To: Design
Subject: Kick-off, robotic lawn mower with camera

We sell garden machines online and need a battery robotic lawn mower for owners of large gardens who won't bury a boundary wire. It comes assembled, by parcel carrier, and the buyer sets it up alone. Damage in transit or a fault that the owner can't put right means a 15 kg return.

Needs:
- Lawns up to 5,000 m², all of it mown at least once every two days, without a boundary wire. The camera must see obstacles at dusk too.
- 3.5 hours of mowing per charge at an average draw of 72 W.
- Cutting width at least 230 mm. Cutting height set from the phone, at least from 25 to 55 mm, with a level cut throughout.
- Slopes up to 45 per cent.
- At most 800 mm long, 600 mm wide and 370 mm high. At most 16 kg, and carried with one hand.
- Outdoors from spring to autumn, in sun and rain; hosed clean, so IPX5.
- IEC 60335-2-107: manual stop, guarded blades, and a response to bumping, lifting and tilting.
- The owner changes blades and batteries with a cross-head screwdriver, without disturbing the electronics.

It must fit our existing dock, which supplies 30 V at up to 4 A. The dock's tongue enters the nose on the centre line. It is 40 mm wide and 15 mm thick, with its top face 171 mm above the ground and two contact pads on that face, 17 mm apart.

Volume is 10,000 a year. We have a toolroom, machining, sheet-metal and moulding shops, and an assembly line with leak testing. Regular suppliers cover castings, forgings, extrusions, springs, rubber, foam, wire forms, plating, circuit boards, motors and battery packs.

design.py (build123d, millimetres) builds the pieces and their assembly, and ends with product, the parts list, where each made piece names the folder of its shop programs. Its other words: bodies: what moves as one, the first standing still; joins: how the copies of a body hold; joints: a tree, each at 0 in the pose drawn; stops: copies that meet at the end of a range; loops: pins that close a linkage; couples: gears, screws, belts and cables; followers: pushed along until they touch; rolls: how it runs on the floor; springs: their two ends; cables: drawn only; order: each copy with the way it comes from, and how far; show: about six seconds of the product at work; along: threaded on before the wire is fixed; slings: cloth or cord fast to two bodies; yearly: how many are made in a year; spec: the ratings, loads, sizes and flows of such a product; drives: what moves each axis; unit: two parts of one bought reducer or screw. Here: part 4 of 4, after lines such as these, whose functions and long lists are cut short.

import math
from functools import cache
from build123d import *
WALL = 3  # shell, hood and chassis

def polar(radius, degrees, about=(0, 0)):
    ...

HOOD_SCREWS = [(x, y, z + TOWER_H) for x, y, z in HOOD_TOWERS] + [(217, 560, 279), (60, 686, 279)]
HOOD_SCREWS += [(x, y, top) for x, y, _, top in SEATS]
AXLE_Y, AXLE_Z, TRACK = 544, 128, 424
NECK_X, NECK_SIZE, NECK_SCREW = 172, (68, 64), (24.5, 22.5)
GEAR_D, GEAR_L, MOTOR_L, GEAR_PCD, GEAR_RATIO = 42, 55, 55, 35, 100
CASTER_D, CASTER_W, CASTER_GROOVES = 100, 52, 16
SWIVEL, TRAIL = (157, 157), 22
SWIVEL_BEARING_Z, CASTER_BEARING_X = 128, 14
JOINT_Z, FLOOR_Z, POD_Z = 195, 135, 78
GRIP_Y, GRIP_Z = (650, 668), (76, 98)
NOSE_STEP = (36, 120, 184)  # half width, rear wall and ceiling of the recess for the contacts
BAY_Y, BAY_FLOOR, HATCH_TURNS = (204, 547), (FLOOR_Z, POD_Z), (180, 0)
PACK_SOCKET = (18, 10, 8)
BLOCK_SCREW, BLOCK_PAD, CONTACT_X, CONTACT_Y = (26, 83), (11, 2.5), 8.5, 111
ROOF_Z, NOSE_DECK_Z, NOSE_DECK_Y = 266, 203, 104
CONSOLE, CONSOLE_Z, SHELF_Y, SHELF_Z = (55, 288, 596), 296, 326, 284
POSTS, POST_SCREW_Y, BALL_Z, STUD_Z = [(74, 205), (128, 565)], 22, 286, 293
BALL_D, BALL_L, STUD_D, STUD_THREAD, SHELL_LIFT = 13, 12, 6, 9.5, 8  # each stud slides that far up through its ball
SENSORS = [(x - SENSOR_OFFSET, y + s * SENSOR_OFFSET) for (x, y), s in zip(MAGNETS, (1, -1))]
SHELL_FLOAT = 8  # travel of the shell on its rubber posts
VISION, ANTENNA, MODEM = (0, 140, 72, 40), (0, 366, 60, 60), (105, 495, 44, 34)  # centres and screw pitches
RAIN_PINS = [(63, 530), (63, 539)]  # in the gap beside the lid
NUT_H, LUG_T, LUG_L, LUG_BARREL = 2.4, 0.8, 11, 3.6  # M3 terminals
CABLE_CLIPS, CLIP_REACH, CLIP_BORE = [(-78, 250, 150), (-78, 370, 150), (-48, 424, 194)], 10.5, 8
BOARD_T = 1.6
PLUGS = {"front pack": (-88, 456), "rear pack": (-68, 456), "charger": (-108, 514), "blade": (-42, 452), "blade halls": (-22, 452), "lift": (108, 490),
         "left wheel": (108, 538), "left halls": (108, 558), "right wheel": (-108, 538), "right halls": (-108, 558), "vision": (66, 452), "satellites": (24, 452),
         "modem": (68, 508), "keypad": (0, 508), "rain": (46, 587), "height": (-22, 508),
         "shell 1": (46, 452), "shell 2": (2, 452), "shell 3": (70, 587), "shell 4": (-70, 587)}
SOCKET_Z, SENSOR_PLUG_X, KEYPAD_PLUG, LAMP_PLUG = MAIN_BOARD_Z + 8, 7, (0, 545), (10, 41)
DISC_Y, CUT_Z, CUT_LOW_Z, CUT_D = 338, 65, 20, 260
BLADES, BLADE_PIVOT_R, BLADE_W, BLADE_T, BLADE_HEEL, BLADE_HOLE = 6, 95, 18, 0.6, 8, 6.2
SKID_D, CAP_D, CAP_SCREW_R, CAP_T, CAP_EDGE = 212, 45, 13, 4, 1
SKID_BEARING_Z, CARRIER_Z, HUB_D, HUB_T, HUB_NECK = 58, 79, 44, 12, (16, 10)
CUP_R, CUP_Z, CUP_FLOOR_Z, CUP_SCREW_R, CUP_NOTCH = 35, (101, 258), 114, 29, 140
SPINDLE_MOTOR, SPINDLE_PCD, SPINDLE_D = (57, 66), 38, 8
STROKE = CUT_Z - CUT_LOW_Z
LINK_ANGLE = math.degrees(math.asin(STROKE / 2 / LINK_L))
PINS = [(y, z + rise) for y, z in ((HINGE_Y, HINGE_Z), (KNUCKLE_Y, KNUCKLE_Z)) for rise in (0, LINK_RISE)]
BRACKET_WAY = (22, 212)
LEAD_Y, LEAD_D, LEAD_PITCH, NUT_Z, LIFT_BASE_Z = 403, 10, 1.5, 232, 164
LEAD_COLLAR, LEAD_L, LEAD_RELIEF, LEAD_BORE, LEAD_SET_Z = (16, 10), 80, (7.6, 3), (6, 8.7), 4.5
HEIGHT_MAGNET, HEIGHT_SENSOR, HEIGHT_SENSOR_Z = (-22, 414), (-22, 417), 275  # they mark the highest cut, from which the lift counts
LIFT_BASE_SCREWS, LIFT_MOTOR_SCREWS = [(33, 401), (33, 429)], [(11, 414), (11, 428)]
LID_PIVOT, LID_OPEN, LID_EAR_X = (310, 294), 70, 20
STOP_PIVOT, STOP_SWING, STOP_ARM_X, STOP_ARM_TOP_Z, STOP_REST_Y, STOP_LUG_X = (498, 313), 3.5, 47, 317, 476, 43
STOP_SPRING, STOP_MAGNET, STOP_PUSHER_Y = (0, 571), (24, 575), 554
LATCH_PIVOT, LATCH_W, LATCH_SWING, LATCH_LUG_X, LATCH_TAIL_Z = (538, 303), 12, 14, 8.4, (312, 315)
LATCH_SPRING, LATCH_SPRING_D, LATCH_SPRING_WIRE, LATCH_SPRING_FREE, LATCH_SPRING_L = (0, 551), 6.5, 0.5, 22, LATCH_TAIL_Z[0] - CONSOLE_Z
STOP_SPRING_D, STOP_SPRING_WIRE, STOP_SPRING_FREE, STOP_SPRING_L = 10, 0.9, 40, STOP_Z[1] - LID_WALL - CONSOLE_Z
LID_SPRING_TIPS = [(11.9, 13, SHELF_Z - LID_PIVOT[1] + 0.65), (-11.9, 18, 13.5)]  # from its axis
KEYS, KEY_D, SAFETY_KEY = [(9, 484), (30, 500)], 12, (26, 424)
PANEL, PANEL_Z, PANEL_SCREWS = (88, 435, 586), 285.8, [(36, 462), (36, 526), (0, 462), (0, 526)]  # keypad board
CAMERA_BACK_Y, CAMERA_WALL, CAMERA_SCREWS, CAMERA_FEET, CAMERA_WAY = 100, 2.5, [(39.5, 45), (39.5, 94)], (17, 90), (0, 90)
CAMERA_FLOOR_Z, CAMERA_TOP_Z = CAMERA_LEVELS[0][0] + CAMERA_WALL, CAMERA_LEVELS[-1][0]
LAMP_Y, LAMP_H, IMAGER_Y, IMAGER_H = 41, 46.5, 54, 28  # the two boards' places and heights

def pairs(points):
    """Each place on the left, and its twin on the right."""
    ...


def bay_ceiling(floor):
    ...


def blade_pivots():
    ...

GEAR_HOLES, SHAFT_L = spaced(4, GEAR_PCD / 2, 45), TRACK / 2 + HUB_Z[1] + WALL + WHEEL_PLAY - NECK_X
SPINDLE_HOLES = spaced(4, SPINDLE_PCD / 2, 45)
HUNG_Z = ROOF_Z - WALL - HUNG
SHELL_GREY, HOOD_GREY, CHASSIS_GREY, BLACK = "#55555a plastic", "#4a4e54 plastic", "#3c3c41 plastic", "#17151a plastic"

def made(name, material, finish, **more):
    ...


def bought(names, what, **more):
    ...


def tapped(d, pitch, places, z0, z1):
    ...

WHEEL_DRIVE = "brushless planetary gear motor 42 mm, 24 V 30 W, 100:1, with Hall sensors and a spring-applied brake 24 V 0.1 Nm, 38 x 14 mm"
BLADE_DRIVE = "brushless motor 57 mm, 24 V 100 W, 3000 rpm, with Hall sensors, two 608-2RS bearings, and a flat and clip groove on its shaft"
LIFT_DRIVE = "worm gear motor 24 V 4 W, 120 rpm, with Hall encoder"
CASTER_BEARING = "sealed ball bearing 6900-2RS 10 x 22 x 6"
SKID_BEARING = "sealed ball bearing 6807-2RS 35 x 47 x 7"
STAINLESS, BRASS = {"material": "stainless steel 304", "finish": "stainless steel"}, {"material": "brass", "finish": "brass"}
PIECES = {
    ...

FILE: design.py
    **made("Left trim", "ASA", "#f5b323 plastic"), **made("Right trim", "ASA", "#f5b323 plastic"),
    **made("Rear guard", "ASA", CHASSIS_GREY), **made("Handle", "PP-GF30", CHASSIS_GREY), **made("Shell post", "rubber EPDM", "black rubber"),
    **made("Post ball", "acetal (POM)", BLACK), **made("Lid latch", "acetal (POM)", BLACK), **made("Latch spring", "stainless steel 304", "stainless steel"),
    **made("Battery hatch", "PP-GF30", CHASSIS_GREY), **made("Hatch gasket", "foam", "dark grey foam"), **made("Battery pad", "foam", "dark grey foam"),
    **made("Charging block", "PA6-GF30 V0", "#26262a plastic"), **made("Charging contact", "phosphor bronze", "nickel", flexible=True),
    **made("Motor neck", "PA6-GF30", CHASSIS_GREY), **made("Drive hub", "zinc", "zinc"), **made("Drive wheel", "PP", "#26262a plastic"),
    **made("Tyre", "TPE", "black rubber"), **made("Wheel cover", "ASA", "#201e23 plastic"),
    **made("Caster rod", "stainless steel 304", "stainless steel"), **made("Caster half", "PP", "#1d1d21 plastic"),
    **made("Link bracket", "galvanised steel DX51D", "zinc steel"), **made("Deck link", "PA6-GF30", BLACK), **made("Link pin", "cold-heading steel C10C", "zinc steel"),
    **made("Lift guide", "galvanised steel DX51D", "zinc steel"),
    **made("Lead screw", "stainless steel 303", "stainless steel",
           threads=[{"male": True, "d": LEAD_D, "pitch": LEAD_PITCH, "from": [0, 0, LEAD_L], "to": [0, 0, LEAD_COLLAR[1] + LEAD_RELIEF[1]]}]),
    **made("Lift nut", "acetal (POM)", "white plastic", threads=tapped(LEAD_D, LEAD_PITCH, [(0, 0)], 8, -8)),
    **made("Motor cup", "PA6-GF30", BLACK), **made("Bellows", "rubber EPDM", "black rubber"), **made("Bellows ring", "PP-GF30", BLACK),
    **made("Deck plate", "PA6-GF30", BLACK), **made("Deck guard", "PP-GF30", CHASSIS_GREY),
    **made("Disc hub", "aluminium 6061-T6", "aluminium"), **made("Blade carrier", "PA6-GF30", BLACK),
    **made("Blade screw", "bolt steel 23MnB4", "zinc steel", threads=[{"male": True, "d": 4, "pitch": 0.7, "from": [0, 0, -7], "to": [0, 0, -0.8]}]),
    **made("Blade", "stainless steel 420", "stainless steel"), **made("Skid disc", "PA6-GF30", "#4c4a50 plastic"),
    **made("Hub cap", "aluminium 6061-T6", "dark grey anodised aluminium"),
    **made("Main board", "FR4", "green"), **made("Keypad board", "FR4", "green"), **made("Sensor board", "FR4", "green"), **made("Lamp board", "FR4", "black"),
    **made("Keymat", "silicone", "translucent #2f3b48 rubber"), **made("Safety key", "PA6", "#f5b323 plastic"), **made("Lid", "PC", "#2c2b30 plastic"),
    **made("Stop button", "ASA", "#dc2226 plastic"), **made("Stop spring", "stainless steel 304", "stainless steel"),
    **made("Camera housing", "PC-ABS", BLACK), **made("Camera cap", "PC-ABS", BLACK), **made("Camera window", "PC", "clear"), **made("Lamp lens", "PC", "white plastic"),
    **made("Cap gasket", "foam", "dark grey foam"), **made("Foot gasket", "foam", "dark grey foam"),
    **bought("Wheel gearbox", WHEEL_DRIVE, finish="steel", grams=270, threads=tapped(3, 0.5, GEAR_HOLES, 0, -8)),
    **bought("Wheel shaft", WHEEL_DRIVE, finish="steel", grams=150, threads=tapped(6, 1, [(0, 0)], SHAFT_L, SHAFT_L - 14)),
    **bought("Wheel motor stator", WHEEL_DRIVE, finish="aluminium", grams=310), **bought("Wheel motor rotor", WHEEL_DRIVE, finish="steel", grams=90),
    **bought("Blade motor stator", BLADE_DRIVE, finish="aluminium", grams=480, threads=tapped(4, 0.7, SPINDLE_HOLES, 0, 8)),
    **bought("Blade motor rotor", BLADE_DRIVE, finish="steel", grams=170),
    **bought("Lift motor", LIFT_DRIVE, finish="zinc steel", grams=145, threads=tapped(3, 0.5, [(x, y - LEAD_Y) for x, y in pairs(LIFT_MOTOR_SCREWS)], 0, -7)),
    **bought("Lift motor shaft", LIFT_DRIVE, finish="steel", grams=15),
    **bought("Battery", "lithium-ion battery pack 7S1P 25.2 V 5.8 Ah with protection board and thermistor", finish="#2458b8 plastic", grams=670),
    **bought("Vision computer", "vision computer module 5 V 6 W with heat sink", finish="black anodised aluminium", grams=75),
    **bought("Modem", "4G and Bluetooth radio module 5 V 2 W with antennas", finish="green", grams=15),
    **bought("Satellite receiver", "four-band RTK receiver 5 V 1 W with patch antenna and ground plane", finish="green", grams=60),
    **bought("Camera module", "global-shutter colour camera module 3.3 V with M12 lens", finish=BLACK, grams=14),
    **bought("Chassis seal", "closed-cell EPDM sponge cord 4 mm, ASTM D1056 2A2, spliced", material="foam", finish="dark grey foam"), **bought("Neck O-ring", "ORING 47x2"),
    **bought("Axle seal", "shaft seal 12 x 22 x 4", material="rubber NBR", finish="black rubber"),
    **bought("Spindle seal", "shaft seal 8 x 16 x 4", material="rubber NBR", finish="black rubber"),
    **bought("Axle bearing outer, Axle bearing inner", "BEARING 6801"),
    **bought("Swivel bearing outer, Caster bearing outer", CASTER_BEARING, finish="steel", grams=6.5),
    **bought("Swivel bearing inner, Caster bearing inner", CASTER_BEARING, finish="steel", grams=3),
    **bought("Skid bearing outer", SKID_BEARING, finish="steel", grams=18), **bought("Skid bearing inner", SKID_BEARING, finish="steel", grams=11),

    **bought("Swivel clip, Caster clip", "push-on retaining clip for a 10 mm shaft", material="stainless spring steel 301", finish="stainless steel", flexible=True),
    **bought("Ball stud", "shoulder screw 6 x 20 with an M5 x 9.5 thread and a hexagon socket", **STAINLESS,
             threads=[{"male": True, "d": 5, "pitch": 0.8, "from": [0, 0, 0], "to": [0, 0, -STUD_THREAD]}]),
    **bought("Blade insert", "heat-set insert M4 x 8, knurl 6.3 for a 5.6 hole, with a 1.6 mm counterbore", **BRASS, threads=tapped(4, 0.7, [(0, 0)], -1.6, -8)),
    **bought("Hatch insert", "heat-set insert M4 x 6, knurl 6.3 for a 5.6 hole", **BRASS, threads=tapped(4, 0.7, [(0, 0)], 0, -6)),
    **bought("Stud insert", "heat-set insert M5 x 9.5, knurl 7.1 for a 6.4 hole", **BRASS, threads=tapped(5, 0.8, [(0, 0)], 0, -STUD_THREAD)),
    **bought("Lid spring", "torsion spring 1.4 x 7 x 25, free angle 174 degrees", material="stainless spring steel 301", finish="stainless steel"),
    **bought("Magnet", "MAGNET 8x3"), **bought("E-clip", "DIN6799 5"), **bought("Rod E-clip", "DIN6799 9"), **bought("Hub clip", "DIN6799 7"),
    **bought("Lid pin", "knurled hinge pin 3 x 50", material="stainless steel 303", finish="stainless steel"),
    **bought("Stop pin", "knurled hinge pin 3 x 10", material="stainless steel 303", finish="stainless steel"),
    **bought("Latch pin", "knurled hinge pin 3 x 20", material="stainless steel 303", finish="stainless steel"),
    **bought("Thrust washer", "plain bearing thrust washer 6.2 x 16 x 1", material="acetal (POM)", finish="white plastic"),
    **bought("Skid washer", "washer DIN 9021, 3.2 x 9 x 0.8", **STAINLESS),
    **bought("Lead set screw", "ISO4026 M4x5"), **bought("Hub set screw", "ISO4026 M5x16"),
    **bought("Hatch screw", "ISO7045 M4x8"), **bought("Lift motor screw", "ISO7045 M3x8"), **bought("Hub screw", "ISO7045 M4x30"),
    **bought("Gearbox screw", "self-sealing pan head screw M3 x 8 with an O-ring under its head", **STAINLESS,
             threads=[{"male": True, "d": 3, "pitch": 0.5, "from": [0, 0, 0], "to": [0, 0, -8]}]),
    **bought("Blade motor screw", "self-sealing pan head screw M4 x 8 with an O-ring under its head", **STAINLESS,
             threads=[{"male": True, "d": 4, "pitch": 0.7, "from": [0, 0, 0], "to": [0, 0, -8]}]),
    **bought("Sealing nut", "self-sealing nut M3 with a bonded silicone ring", **STAINLESS, threads=tapped(3, 0.5, [(0, 0)], 0, NUT_H)),
    **bought("Ring terminal", "crimp ring terminal for an M3 stud", material="copper", finish="tin"),
    **bought("Battery socket", "snap-in battery connector with three sprung poles, 10 A", finish=BLACK, grams=4),
    **bought("Grommet", "grommet for a 22 mm hole in 2 mm sheet, 16 mm bore", material="rubber EPDM", finish="black rubber"),
    **bought("Cable clip", "P-clip for an 8 mm bundle", material="PA6", finish=BLACK), **bought("Vent", "snap-in membrane vent with sealing ring, for an 8 mm hole", material="PA6", finish=BLACK),
    **bought("Wheel washer", "washer DIN 440, 6.6 x 22 x 2", **STAINLESS), **bought("Post washer", "washer DIN 9021, 3.7 x 11 x 0.8", **STAINLESS),
    **bought("Terminal screw", "ISO7045 M3x12"), **bought("Rain pin", "ISO7045 M3x10", **STAINLESS),
    **bought("Terminal nut, Contact nut", "ISO4032 M3"), **bought("Wheel screw", "ISO7380 M6x12"),
    **bought("Skid screw", "TAPPING 2.9x6.5"), **bought("Module screw", "TAPPING 2.9x8"), **bought("Camera screw", "TAPPING 2.9x9.5"),
    **bought("Post screw, Guide screw, Clip screw, Board screw", "TAPPING 3.5x9.5"),
    **bought("Neck screw, Bellows screw", "TAPPING 3.5x13"), **bought("Cup screw", "TAPPING 3.5x16"),
    **bought("Chassis screw, Hood screw, Bumper screw, Guard screw, Deck screw, Bracket screw, Block screw", "TAPPING 4.2x13"),
    **bought("Handle screw", "TAPPING 4.2x19"),
}
UP, DOWN, LEFT, RIGHT, FRONT, REAR = [0, 0, 1], [0, 0, -1], [1, 0, 0], [-1, 0, 0], [0, -1, 0], [0, 1, 0]
HANDS = [(1, "left", 1), (2, "right", -1)]  # copy number, name and sign of each side


def copies(names, first, last=None):
    """The copies first to last of each piece named; one number gives that copy alone."""
    return [f"{name}-{k}" for name in names.split(", ") for k in range(first, (last or first) + 1)]


def each(one, other, how, first, last, host=None):
    """A join for each copy of one, to the like copy of the other or to its copy host."""
    return [[f"{one}-{k}", f"{other}-{host or k}", how] for k in range(first, last + 1)]


def put(names, way=None, travel=30, **more):
    return {"put": [names] if isinstance(names, str) else names, **({"from": way, "travel": travel} if way else {}), **more}


def group(name, steps, way, travel):
    """Steps done aside, and the step that puts their result in."""
    return [{"group": name, "steps": steps}, put("@" + name, way, travel)]


def hinge(name, on, at, axis, **more):
    return {"name": name, "type": "hinge", "on": on, "moves": name, "at": list(at), "axis": axis, **more}


def slide(name, on, at, axis, reach, **more):
    return {"name": name, "type": "slide", "on": on, "moves": name, "at": list(at), "axis": axis, "range": reach, **more}


BODIES = {
    "chassis": ["Lower chassis-1"],
    "shell float": copies("Post ball", 1, 4),
    "shell lift": copies("Lower shell, Hood, Bumper, Left trim, Right trim, Rear guard",
                         1) + copies("Stud insert, Ball stud, Magnet, Guard screw", 1, 4) + copies("Hood screw", 1, 2 * len(HOOD_SCREWS)) + copies("Bumper screw", 1, 6),
    **{f"{hand} wheel": copies("Wheel shaft, Axle bearing inner, Drive hub, Drive wheel, Tyre, Wheel cover, Wheel washer, Wheel screw", k) for k, hand, _ in HANDS},
    **{f"{hand} rotor": copies("Wheel motor rotor", k) for k, hand, _ in HANDS},
    **{f"{hand} swivel": copies("Caster rod, Swivel clip, Caster clip", k) + copies("Swivel bearing inner, Caster bearing inner, Rod E-clip", 2 * k - 1, 2 * k)
       for k, hand, _ in HANDS},
    **{f"{hand} caster": copies("Caster half, Caster bearing outer", 2 * k - 1, 2 * k) for k, hand, _ in HANDS},
    "lead screw": copies("Lift motor shaft, Lead screw, Lead set screw", 1),
    "cut height": ["Lift nut-1"],
    "deck lift": ["Deck link-1"],
    "upper link": ["Deck link-2"],
    "deck": copies("Motor cup, Deck plate, Deck guard, Blade motor stator, Spindle seal",
                   1) + copies("Cup screw, Deck screw, Blade motor screw", 1, 4) + copies("Link pin, E-clip", 3, 4) + ["Magnet-7"],
    "disc": copies("Blade motor rotor, Hub clip, Disc hub, Hub set screw, Blade carrier, Skid bearing inner, Hub cap",
                   1) + copies("Blade insert, Blade screw", 1, BLADES) + copies("Hub screw", 1, 3),
    **{f"blade {k}": copies("Blade", k) for k in range(1, BLADES + 1)},
    "skid": copies("Skid disc, Skid bearing outer", 1) + copies("Skid washer, Skid screw", 1, 3),
    "lid": ["Lid-1"],
    "lid latch": ["Lid latch-1"],
    "stop button": ["Stop button-1", "Magnet-5"],
    "safety key": ["Safety key-1", "Magnet-6"],
}

JOINS = [
    ["Left trim-1", "Lower shell-1", "snap"], ["Right trim-1", "Lower shell-1", "snap"], *each("Wheel cover", "Drive wheel", "snap", 1, 2),
    *each("Battery socket", "Lower chassis", "snap", 1, 2, 1), ["Vent-1", "Upper chassis-1", "snap"], ["Grommet-1", "Link bracket-1", "snap"],
    *each("Magnet", "Hood", "glue", 1, 4, 1), ["Magnet-5", "Stop button-1", "glue"], ["Magnet-6", "Safety key-1", "glue"], ["Magnet-7", "Motor cup-1", "glue"],
    *each("Battery pad", "Battery", "glue", 1, 2), ["Camera window-1", "Camera housing-1", "glue"], ["Lamp lens-1", "Camera housing-1", "glue"],
    *each("Tyre", "Drive wheel", "overmould", 1, 2), ["Caster half-1", "Caster half-2", "weld"], ["Caster half-3", "Caster half-4", "weld"],
    *each("Stud insert", "Hood", "press", 1, 4, 1), *each("Hatch insert", "Lower chassis", "press", 1, 8, 1),
    *each("Blade insert", "Blade carrier", "press", 1, BLADES, 1),
    *each("Axle bearing outer", "Motor neck", "press", 1, 2), *each("Swivel bearing outer", "Lower chassis", "press", 1, 4, 1),
    *each("Caster bearing outer", "Caster half", "press", 1, 4),
    ["Skid bearing outer-1", "Skid disc-1", "press"], ["Skid bearing inner-1", "Hub cap-1", "press"],
    *each("Axle seal", "Motor neck", "press", 1, 2), ["Spindle seal-1", "Motor cup-1", "press"],
    # These rings are a transition fit on the gearmotor's shaft, with retaining compound
    *each("Axle bearing inner", "Wheel shaft", "press", 1, 2),
    *[[f"Swivel bearing inner-{2 * k}", f"Caster rod-{k}", "press"] for k in (1, 2)],
    *each("Swivel clip", "Caster rod", "clamp", 1, 2), *each("Caster clip", "Caster rod", "clamp", 1, 2),
    *[join for k in (1, 2) for join in each("Rod E-clip", "Caster rod", "snap", 2 * k - 1, 2 * k, k)], *each("E-clip", "Link pin", "snap", 1, 4),
    *each("Link pin", "Motor cup", "press", 3, 4, 1), ["Lid pin-1", "Upper chassis-1", "press"], *each("Stop pin", "Upper chassis", "press", 1, 2, 1),
    ["Latch pin-1", "Upper chassis-1", "press"], ["Hub clip-1", "Blade motor rotor-1", "snap"],
]

JOINTS = [
    *[hinge(f"{hand} wheel", "chassis", (s * TRACK / 2, AXLE_Y, AXLE_Z), LEFT) for _, hand, s in HANDS],
    *[hinge(f"{hand} rotor", "chassis", (s * (NECK_X - GEAR_L - MOTOR_L / 2), AXLE_Y, AXLE_Z), LEFT) for _, hand, s in HANDS],
    *[hinge(f"{hand} swivel", "chassis", (s * SWIVEL[0], SWIVEL[1], SWIVEL_BEARING_Z), UP) for _, hand, s in HANDS],
    *[hinge(f"{hand} caster", f"{hand} swivel", (s * SWIVEL[0], SWIVEL[1] + TRAIL, CASTER_D / 2), LEFT) for _, hand, s in HANDS],
    hinge("lead screw", "chassis", (0, LEAD_Y, LIFT_BASE_Z), UP, range=[0, STROKE / LEAD_PITCH * 360]),
    slide("cut height", "chassis", (0, LEAD_Y, NUT_Z), UP, [-STROKE, 0]),
    hinge("deck lift", "chassis", (0, *PINS[0]), LEFT, range=[-2 * LINK_ANGLE, 0]),
    hinge("upper link", "chassis", (0, *PINS[1]), LEFT),
    hinge("deck", "deck lift", (0, *PINS[2]), LEFT),
    hinge("disc", "deck", (0, DISC_Y, CUP_FLOOR_Z), UP),
    *[hinge(f"blade {k}", "disc", (x, DISC_Y + y, CUT_Z), UP) for k, (x, y) in enumerate(blade_pivots(), 1)],
    hinge("skid", "disc", (0, DISC_Y, SKID_BEARING_Z), UP),
    # The shell's float has no guide: its balls click into four rubber posts, which give sideways too
    slide("shell float", "chassis", (0, (POSTS[0][1] + POSTS[1][1]) / 2, BALL_Z), REAR, [-SHELL_FLOAT, SHELL_FLOAT]),
    # A hand that takes hold of the shell raises it on its studs, and it falls back by its weight
    slide("shell lift", "shell float", (*POSTS[1], BALL_Z), UP, [0, SHELL_LIFT], holds_by="hand"),
    hinge("stop button", "chassis", (0, *STOP_PIVOT), RIGHT, range=[0, STOP_SWING]),
    hinge("lid latch", "chassis", (0, *LATCH_PIVOT), RIGHT, range=[0, LATCH_SWING]),
    hinge("lid", "chassis", (0, *LID_PIVOT), LEFT, range=[0, LID_OPEN], after={"stop button": STOP_SWING}, holds_by=["Lid-1", "Lid latch-1"]),
    slide("safety key", "chassis", (*SAFETY_KEY, CONSOLE_Z), UP, [0, 25], after={"stop button": STOP_SWING, "lid": LID_OPEN}, comes_out=True, holds_by="hand"),
]


def wheel_drive_steps(k, out, back):
    unit = [put(f"Motor neck-{k}"), put(copies("Wheel gearbox, Wheel shaft, Wheel motor stator, Wheel motor rotor", k), back, 60),
            put(copies("Gearbox screw", 4 * k - 3, 4 * k), out),
            put(copies("Axle bearing outer, Axle bearing inner", k), out, 50), put(f"Axle seal-{k}", out, 50), put(f"Neck O-ring-{k}", back, 130)]
    return [*group(f"wheel drive {k}", unit, out, 130), put(copies("Neck screw", 4 * k - 3, 4 * k), out)]


def wheel_steps(k, out):
    return [put(f"Drive hub-{k}", out, 40), *group(f"wheel {k}", [put(f"Drive wheel-{k}"), put(f"Tyre-{k}", out, 60)], out, 50),
            put(f"Wheel washer-{k}", out), put(f"Wheel screw-{k}", out), put(f"Wheel cover-{k}", out)]


def caster_steps(k):
    outer, inner = 2 * k - 1, 2 * k
    wheel = [put(f"Caster half-{outer}"), put(f"Caster half-{inner}", RIGHT),
             *(put(copies("Caster bearing outer, Caster bearing inner", n), way) for n, way in ((outer, LEFT), (inner, RIGHT)))]
    fork = [put(f"Caster rod-{k}"), put(f"Rod E-clip-{outer}", RIGHT, 15), put(f"Rod E-clip-{inner}", REAR, 15), *group(f"caster wheel {k}", wheel, LEFT, 60),
            put(f"Caster clip-{k}", LEFT)]
    return [*group(f"caster {k}", fork, DOWN, 90), put(f"Swivel clip-{k}", UP)]


def terminal_steps(first, way, travel):
    return [put(copies(name, first, first + 1), way, travel) for name in ("Sealing nut", "Ring terminal", "Terminal nut")]


ORDER = [
    put("Lower chassis-1"), put(copies("Hatch insert", 1, 8), DOWN), put(copies("Battery socket", 1, 2), DOWN, 70),
    *[put(copies("Swivel bearing outer, Swivel bearing inner", k), DOWN if k % 2 else UP) for k in range(1, 5)],
    put("Charging block-1", DOWN, 70), put(copies("Block screw", 1, 2), DOWN, 80),
    *[step for k in (1, 2) for step in group(f"contact {k}", [put(f"Charging contact-{k}"), put(f"Terminal screw-{k}", DOWN, 50), put(f"Contact nut-{k}", UP)], DOWN, 80)],
    *terminal_steps(1, UP, 30),
    *wheel_drive_steps(1, LEFT, RIGHT), *wheel_drive_steps(2, RIGHT, LEFT),
    *group("parallelogram", [put("Motor cup-1"), put(copies("Blade motor stator, Blade motor rotor", 1), UP, 190), put(copies("Blade motor screw", 1, 4), DOWN),
                             put("Spindle seal-1", DOWN, 50), put("Hub clip-1", path=[[-12, 0, 0], [0, 0, -40]]), put("Magnet-7", UP),
                             put(copies("Deck link", 1, 2), FRONT), put(copies("Link pin", 3, 4), LEFT, 130), put("Link bracket-1", FRONT),
                             put("Grommet-1", FRONT), put(copies("Link pin", 1, 2), LEFT, 130),
                             put(copies("E-clip", 1, 4), FRONT, 15)], UP, 180),
    put(copies("Bracket screw", 1, 4), UP, 60),
    {"group": "lift", "steps": [put("Lift guide-1"), put("Thrust washer-1", UP), *group("spindle", [put("Lead screw-1"), put("Lift nut-1", UP)], REAR, 30),
                                put(copies("Lift motor, Lift motor shaft", 1), DOWN),
                                put(copies("Lift motor screw", 1, 4), UP), put("Lead set screw-1", LEFT)]},
    put("@lift", path=[[0, 28, 0], [0, 0, 130]]), put(copies("Guide screw", 1, 4), UP),
    put("Bellows-1", DOWN, 70), put("Bellows ring-1", DOWN, 70), put(copies("Bellows screw", 1, 8), DOWN), put("Deck plate-1", DOWN, 40),
    put(copies("Cup screw", 1, 4), DOWN),
    put("Disc hub-1", DOWN), put("Hub set screw-1", REAR),
    put("Main board-1", UP), put(copies("Board screw", 1, 6), UP), put(copies("Cable clip", 1, 3), UP, 60), put(copies("Clip screw", 1, 3), UP, 60),
    *caster_steps(1), *caster_steps(2), put("Chassis seal-1", UP, 70),
    *group("cover", [
        put("Upper chassis-1"), put("Keymat-1", DOWN, 110), put("Keypad board-1", DOWN, 110),
        put(copies("Sensor board", 1, 5) + copies("Vision computer, Modem, Satellite receiver", 1), DOWN, 110),
        put(copies("Module screw", 1, 28), DOWN, 110), put(copies("Rain pin", 1, 2), UP), *terminal_steps(3, DOWN, 90), put("Vent-1", UP),
        put("Foot gasket-1", UP, 70), *group("camera", [put("Camera housing-1"), put(copies("Camera window, Lamp lens", 1), FRONT),
                                                        put("Camera module-1", UP, 60), put("Lamp board-1", UP, 60)], UP, 70),
        put(copies("Camera screw", 1, 2), UP, 70), put("Cap gasket-1", UP), put("Camera cap-1", UP, 50), put(copies("Camera screw", 3, 6), UP),
        put(copies("Shell post", 1, 4), UP), put(copies("Post washer", 1, 8), UP), put(copies("Post screw", 1, 8), UP),
        put("Latch spring-1", UP), put("Lid latch-1", UP), put("Latch pin-1", LEFT, 70), put("Stop spring-1", UP),
        *group("button", [put("Stop button-1"), put("Magnet-5", DOWN)], UP, 40), put("Stop pin-1", LEFT), put("Stop pin-2", RIGHT),
        put("Lid spring-1", UP), *group("key", [put("Safety key-1"), put("Magnet-6", DOWN)], UP, 30), put("Lid-1", path=[[0, -2.5, 0], [0, 0, 40]]),
        put("Lid pin-1", LEFT, 90)], UP, 100),
    put(copies("Chassis screw", 1, 17), DOWN), put("Handle-1", DOWN), put(copies("Handle screw", 1, 6), DOWN),
    *[step for k in (1, 2) for step in (*group(f"pack {k}", [put(f"Battery-{k}"), put(f"Battery pad-{k}", UP)], DOWN, 60), put(f"Hatch gasket-{k}", DOWN),
                                        put(f"Battery hatch-{k}", DOWN))],
    put(copies("Hatch screw", 1, 8), DOWN), put("Deck guard-1", DOWN, 50), put(copies("Deck screw", 1, 4), DOWN),
    *group("carrier", [put("Blade carrier-1"), *(put(copies(name, 1, BLADES), DOWN) for name in ("Blade insert", "Blade", "Blade screw"))], DOWN, 40),
    *group("skid", [put("Skid disc-1"), put(copies("Skid bearing outer, Skid bearing inner", 1), UP), put(copies("Skid washer", 1, 3), UP),
                    put(copies("Skid screw", 1, 3), UP), put("Hub cap-1", DOWN)], DOWN, 30),
    put(copies("Hub screw", 1, 3), DOWN, 40),
    *wheel_steps(1, LEFT), *wheel_steps(2, RIGHT),
    {"group": "shell", "steps": [
        put("Lower shell-1"), put("Left trim-1", LEFT, 80), put("Right trim-1", RIGHT, 80), put("Bumper-1", DOWN, 60), put(copies("Bumper screw", 1, 6), DOWN, 60),
        *group("hood", [put("Hood-1"), put(copies("Stud insert, Magnet", 1, 4), DOWN), put(copies("Post ball", 1, 4), DOWN),
                        put(copies("Ball stud", 1, 4), DOWN, 40)], UP, 130),
        put(copies("Hood screw", 1, 2 * len(HOOD_SCREWS)), DOWN)]},
    put("@shell", path=[[0, 0, 55], [0, -42, 0], [0, 0, 240]]), put("Rear guard-1", REAR, 90), put(copies("Guard screw", 1, 4), DOWN),
]


def run(d, *corners, body="chassis"):
    """The points of a cable that runs from corner to corner, bent at a little over three diameters."""
    corners = [Vector(c) for c in corners]
    ways = [(b - a).normalized() for a, b in zip(corners, corners[1:])]
    points = [(corners[0], ways[0])]
    for corner, come, go in zip(corners[1:], ways, ways[1:]):
        reach = 3.3 * d * math.tan(math.radians(come.get_angle(go)) / 2)
        points += [(corner - come * reach, come), (corner + go * reach, go)]
    return [[body, [round(v, 2) for v in at], [round(v, 3) for v in way]] for at, way in (*points, (corners[-1], ways[-1]))]


def cable(d, colour, *corners, before=()):
    return {"d": d, "finish": f"{colour} rubber", "through": [*before, *run(d, *corners)]}


def into(name, z, dy=0):
    """A cable's last leg, from that height down into its socket on the main board."""
    x, y = PLUGS[name]
    return (x, y + dy, z), (x, y + dy, SOCKET_Z)


def wheel_cable(d, name):
    """From the motor's case, out under the main board and back over its edge."""
    x, y = PLUGS[name]
    start, turn = x - math.copysign(14, x), x + math.copysign(28, x)
    return cable(d, "black", (start, y, AXLE_Z + math.sqrt((GEAR_D / 2) ** 2 - (y - AXLE_Y) ** 2)), (start, y, 163), (turn, y, 163), (turn, y, 204), *into(name, 204))


def through_clip(k, across_by, up_by=0.0):
    """The x and z of a cable in a clip, that far from the middle of its loop."""
    (x, _, z), side = CABLE_CLIPS[k], -1 if k < 2 else 1
    return x + side * CLIP_REACH + across_by, z + CLIP_BORE / 2 + 1 + up_by


def blade_cable(d, name, radius, z, across_by):
    """From the motor's top through the cup's notch, then in a free loop to a clip, which lets the deck rise and fall."""
    root, notch = (polar(r, CUP_NOTCH, (0, DISC_Y)) for r in (radius, CUP_R + 8))
    (x, level), y = through_clip(2, across_by), CABLE_CLIPS[2][1]
    return cable(d, "black", (x, y - 6, level), (x, y + 9, level), *into(name, level),
                 before=run(d, (*root, CUP_FLOOR_Z + SPINDLE_MOTOR[1]), (*root, z), (*notch, z), body="deck"))


def front_pack_cable():
    """From the bay's socket through the bracket's grommet, then through two clips along the right wall."""
    (x, z), high = through_clip(0, 1.4), BRACKET_WAY[1]
    start = (0, BAY_Y[0], bay_ceiling(FLOOR_Z) + PACK_SOCKET[2])
    return cable(5, "red", start, (0, BAY_Y[0], high), (0, 128, high), (x, 128, high), (x, 160, high), (x, 215, z), (x, 385, z), (-86, 425, high),
                 *into("front pack", high))


def charger_lead(s, colour):
    """From a contact's ring terminal through the same two clips."""
    (x, z), level, y = through_clip(0, -2.2, 1.3 * s), NOSE_STEP[2] + WALL + NUT_H + LUG_BARREL / 2, 134 + 3 * s
    nose = [(s * CONTACT_X, CONTACT_Y + LUG_L, level), (s * CONTACT_X, y, level), (x, y, level + 1.3 * s), (x, 152, level + 1.3 * s)]
    return cable(2.5, colour, *nose, (x, 205, z), (x, 395, z), (-102, 440, 202 - 2 * s), *into("charger", 202 - 2 * s, -2 * s))


def rain_wire(x, y, dy):
    z = ROOF_Z - WALL - NUT_H - LUG_BARREL / 2
    return cable(1.2, "yellow", (x + LUG_L, y, z), (x + 20, y, z), (x + 20, y, 244), (20, y, 228), *into("rain", 210, dy))


def sensor_wires(*corners):
    """Supply, signal and ground of a sensor board, side by side."""
    return [cable(1.1, colour, *([v + shift for v in at] for at in corners)) for colour, shift in (("red", -0.9), ("yellow", 0), ("black", 0.9))]


def shell_sensor_wires(k, x, y):
    side, plug = math.copysign(1, x), (x + SENSOR_PLUG_X, y)
    lane = [(side * 82, y, 247), (side * 82, 425, 244)] if y < DISC_Y else [(side * 130, 545, 230), (side * 130, 587, 222)]
    return sensor_wires((*plug, HUNG_Z - BOARD_T - 3), (*plug, 247), *lane, *into(f"shell {k}", 222))


def height_sensor_wires():
    (x, y), z = HEIGHT_SENSOR, HEIGHT_SENSOR_Z - BOARD_T - 3
    return sensor_wires((x + SENSOR_PLUG_X, y, z), (x + SENSOR_PLUG_X, y, z - 6), (x + SENSOR_PLUG_X, 440, z - 6), (x, 545, 240), (x, 545, 215), *into("height", 215))


# Cables to the upper chassis lie in loops, so that it lifts far enough to unplug them.
CABLES = [
    front_pack_cable(),
    cable(5, "red", (0, BAY_Y[1], bay_ceiling(POD_Z) + PACK_SOCKET[2]), (0, BAY_Y[1], 156), (-68, 450, 156), (-68, 419, 156), (-68, 419, 206), *into("rear pack", 206)),
    charger_lead(1, "red"), charger_lead(-1, "black"),
    *[wheel_cable(d, f"{hand} {what}") for _, hand, _ in HANDS for d, what in ((4, "wheel"), (3, "halls"))],
    blade_cable(4.5, "blade", 24, 230, -1.6), blade_cable(3, "blade halls", 16, 240, 2.3),
    cable(4, "black", (0, 465, 152), (0, 490, 152), (136, 490, 152), (136, 490, 204), *into("lift", 204)),
    *[wire for k, p in enumerate(pairs(SENSORS), 1) for wire in shell_sensor_wires(k, *p)], *height_sensor_wires(),
    cable(4, "blue", (29, VISION[1], 248), (89, VISION[1], 248), (89, 415, 248), *into("vision", 236)),
    cable(1, "white", (0, IMAGER_Y + BOARD_T, 226), (*CAMERA_WAY, 226), (*CAMERA_WAY, 196), (12, 124, 196), (12, 124, 241.4)),
    cable(1, "red", (LAMP_PLUG[0], 46.5, CAMERA_FLOOR_Z + LAMP_PLUG[1]), (LAMP_PLUG[0], 50.5, CAMERA_FLOOR_Z + LAMP_PLUG[1]), (25, 50.5, 256.5),
          (25, 66, 256.5), (2.5, CAMERA_WAY[1], 236), (2.5, CAMERA_WAY[1], 196), (20, 124, 196), (20, 124, 241.4)),
    cable(3, "grey", (0, ANTENNA[1] + 12, 283.5), (0, 410, 283.5), (12, 430, 250), (12, 498, 250), (24, 498, 215), *into("satellites", 215)),
    cable(3, "grey", (*MODEM[:2], 251.4), (*MODEM[:2], 236), (MODEM[0], 550, 236), (68, 550, 214), *into("modem", 214)),
    cable(4, "grey", (*KEYPAD_PLUG, PANEL_Z - 6), (*KEYPAD_PLUG, 245), (0, 592, 245), (0, 592, 212), *into("keypad", 212)),
    *[rain_wire(*p, dy) for p, dy in zip(RAIN_PINS, (0.7, -0.7))],
]

product = {
    "name": "Wire-free robotic lawn mower with camera, 5000 m2",
    "yearly": 10000,
    "pieces": PIECES,
    "bodies": BODIES,
    "joins": JOINS,
    "joints": JOINTS,
    "loops": [{"between": ["upper link", "deck"], "at": [0, *PINS[3]], "axis": LEFT},
              # This slot has only its upper side: the deck's weight keeps it on the nut, and a hump lifts it off
              {"type": "slot", "between": ["deck", "cut height"], "at": [0, LEAD_Y, NUT_Z], "axis": LEFT, "along": REAR}],
    "followers": [{"joint": "lid latch", "between": ["Lid latch-1", "Stop button-1"], "toward": -1}],
    "couples": [*({"follows": f"{hand} rotor", "drive": f"{hand} wheel", "ratio": GEAR_RATIO, "between": [f"Wheel motor rotor-{k}", f"Wheel shaft-{k}"],
                   "unit": True} for k, hand, _ in HANDS),
                {"follows": "cut height", "drive": "lead screw", "ratio": -LEAD_PITCH / 360, "between": ["Lift nut-1", "Lead screw-1"]}],
    "stops": [{"joint": "stop button", "at": STOP_SWING, "between": ["Stop button-1", "Upper chassis-1"]},
              {"joint": "stop button", "at": 0, "between": ["Stop button-1", "Upper chassis-1"]},
              {"joint": "shell lift", "at": 0, "between": ["Hood-1", "Post ball-3"]},
              {"joint": "shell lift", "at": SHELL_LIFT, "between": ["Ball stud-3", "Post ball-3"]},
              {"joint": "lid", "at": LID_OPEN, "between": ["Lid-1", "Upper chassis-1"]},
              {"joint": "safety key", "at": 0, "between": ["Safety key-1", "Upper chassis-1"]}],
    "slings": [["Bellows-1", "chassis", "deck"]],  # clamped to both; it folds with the deck and never comes taut
    "springs": [{"copy": "Stop spring-1", "from": ["chassis", [*STOP_SPRING, CONSOLE_Z]], "to": ["stop button", [*STOP_SPRING, CONSOLE_Z + STOP_SPRING_L]]},
                {"copy": "Latch spring-1", "from": ["chassis", [*LATCH_SPRING, CONSOLE_Z]], "to": ["lid latch", [*LATCH_SPRING, LATCH_TAIL_Z[0]]]},
                {"copy": "Lid spring-1", **{end: [body, [x, LID_PIVOT[0] + y, LID_PIVOT[1] + z]]
                                            for end, body, (x, y, z) in zip(("from", "to"), ("chassis", "lid"), LID_SPRING_TIPS)}},
                *({"copy": f"Shell post-{k}", "from": ["chassis", [*p, ROOF_Z]], "to": ["shell float", [*p, BALL_Z]]} for k, p in enumerate(pairs(POSTS), 1))],
    "rolls": {"along": FRONT, "wheels": [*([f"{hand} wheel", f"Tyre-{k}"] for k, hand, _ in HANDS),
                                         *([f"{hand} caster", *copies("Caster half", 2 * k - 1, 2 * k)] for k, hand, _ in HANDS)]},
    "drives": [*({"joint": f"{hand} wheel", "by": copies("Wheel motor stator, Wheel motor rotor", k), "rated": 5.5, "peak": 11, "speed": 200} for k, hand, _ in HANDS),
               {"joint": "disc", "by": copies("Blade motor stator, Blade motor rotor", 1), "rated": 0.3, "peak": 0.45, "speed": 14400},
               {"joint": "lead screw", "by": copies("Lift motor, Lift motor shaft", 1), "rated": 0.15, "peak": 0.4, "speed": 720}],
    # Rails: VBAT 25.2 V from two packs, each behind its protection board, a 10 A fuse and an ideal diode, so that neither feeds the other.
    #   The dock's 30 V 4 A passes the nose contacts (two leads, 0.75 mm2), a 6.3 A fuse, a pass switch that is limited to 29.4 V in hardware,
    #   a shunt and a diode for each pack. VMOT is VBAT behind a 16 A relay, precharged and read back; the controller keeps the motors' sum under 10 A.
    #   +5V 3 A from a TPS5430 on VBAT or on the dock, so that flat packs are revived; +3V3 0.8 A from an AMS1117 on +5V.
    #   The power key or the dock starts the TPS5430; the controller holds it on while the safety key is in. Switched off, the mower draws 0.2 mA.
    # Wheel motors: three 60 V MOSFET half bridges each on VMOT, 1.5 A rated and 3 A peak; 3 x 0.75 mm2 for the phases and a 7-core cable for Hall sensors and brake.
    #   A MOSFET on VMOT releases each brake with 6 W, then keeps it released at half voltage with 1.5 W; it falls when the motor relay drops.
    # Blade motor: three such half bridges, 4.9 A rated and 7.4 A peak, which also brake the disc; 3 x 1 mm2 and a 5-core cable, looped to the deck.
    # Lift motor: a DRV8871 on VMOT, limited to 0.9 A; one 6-core cable with its encoder. Its lead screw holds the height, so there is no brake.
    # Stop button and safety key: Hall sensors and window comparators on the keypad board drop the motor relay and bar the upper MOSFETs, over a 12-core cable.
    # Bump and lift: four Hall boards on +3V3, three wires each; a lift of the shell takes their field from 3.3 to under 1.6 mT.
    #   A fifth finds the highest cut. Rain: two stainless pins on a filtered input. Tilt, as when the handle is raised: the main board's inertial unit.
    # Vision computer 1.2 A, modem 0.4 A and satellite receiver 0.2 A on +5V, each by a 4-core cable with its serial line;
    #   the vision computer feeds camera and lamp by two flat cables through the camera's foot. There is no fan.
    "cables": CABLES,
    "order": ORDER,
    "show": [{"move": {"lead screw": 7200, "disc": 720}, "seconds": 1.2}, {"move": {"roll": 700, "disc": 3600}, "seconds": 2.2, "steady": True},
             {"move": {"shell float": SHELL_FLOAT, "disc": 3840}, "seconds": 0.2}, {"move": {"shell float": 0, "roll": 500, "disc": 4680}, "seconds": 0.8},
             {"move": {"lead screw": 0}, "seconds": 0.8}, {"move": {"shell lift": SHELL_LIFT}, "seconds": 0.3}, {"move": {"shell lift": 0}, "seconds": 0.3},
             {"move": {"stop button": STOP_SWING}, "seconds": 0.4}, {"move": {"lid": LID_OPEN}, "seconds": 0.8}],
    "spec": {"size": [540, 711, 332], "grams": 14700, "volts": 25.2, "watts": 72, "ip": 5, "run_hours": 3.5,
             "loads": [{"on": "Handle-1", "newtons": 145, "way": UP, "at": [0, sum(GRIP_Y) / 2, GRIP_Z[0]]},
                       {"on": "Handle-1", "newtons": 145, "way": REAR, "at": [0, GRIP_Y[1], sum(GRIP_Z) / 2]},
                       {"on": "Skid disc-1", "newtons": 20, "way": UP, "at": [SKID_D / 2 - 5, DISC_Y, SKID_BEARING_Z - 2]},
                       {"joint": "stop button", "newtons": 100}, {"joint": "left wheel", "newton_metres": 11}],
             "work": [{"drive": "lead screw", "by": "motor", "out": "cut height", "travel": STROKE, "newtons": 25, "rated": 150}]},
}
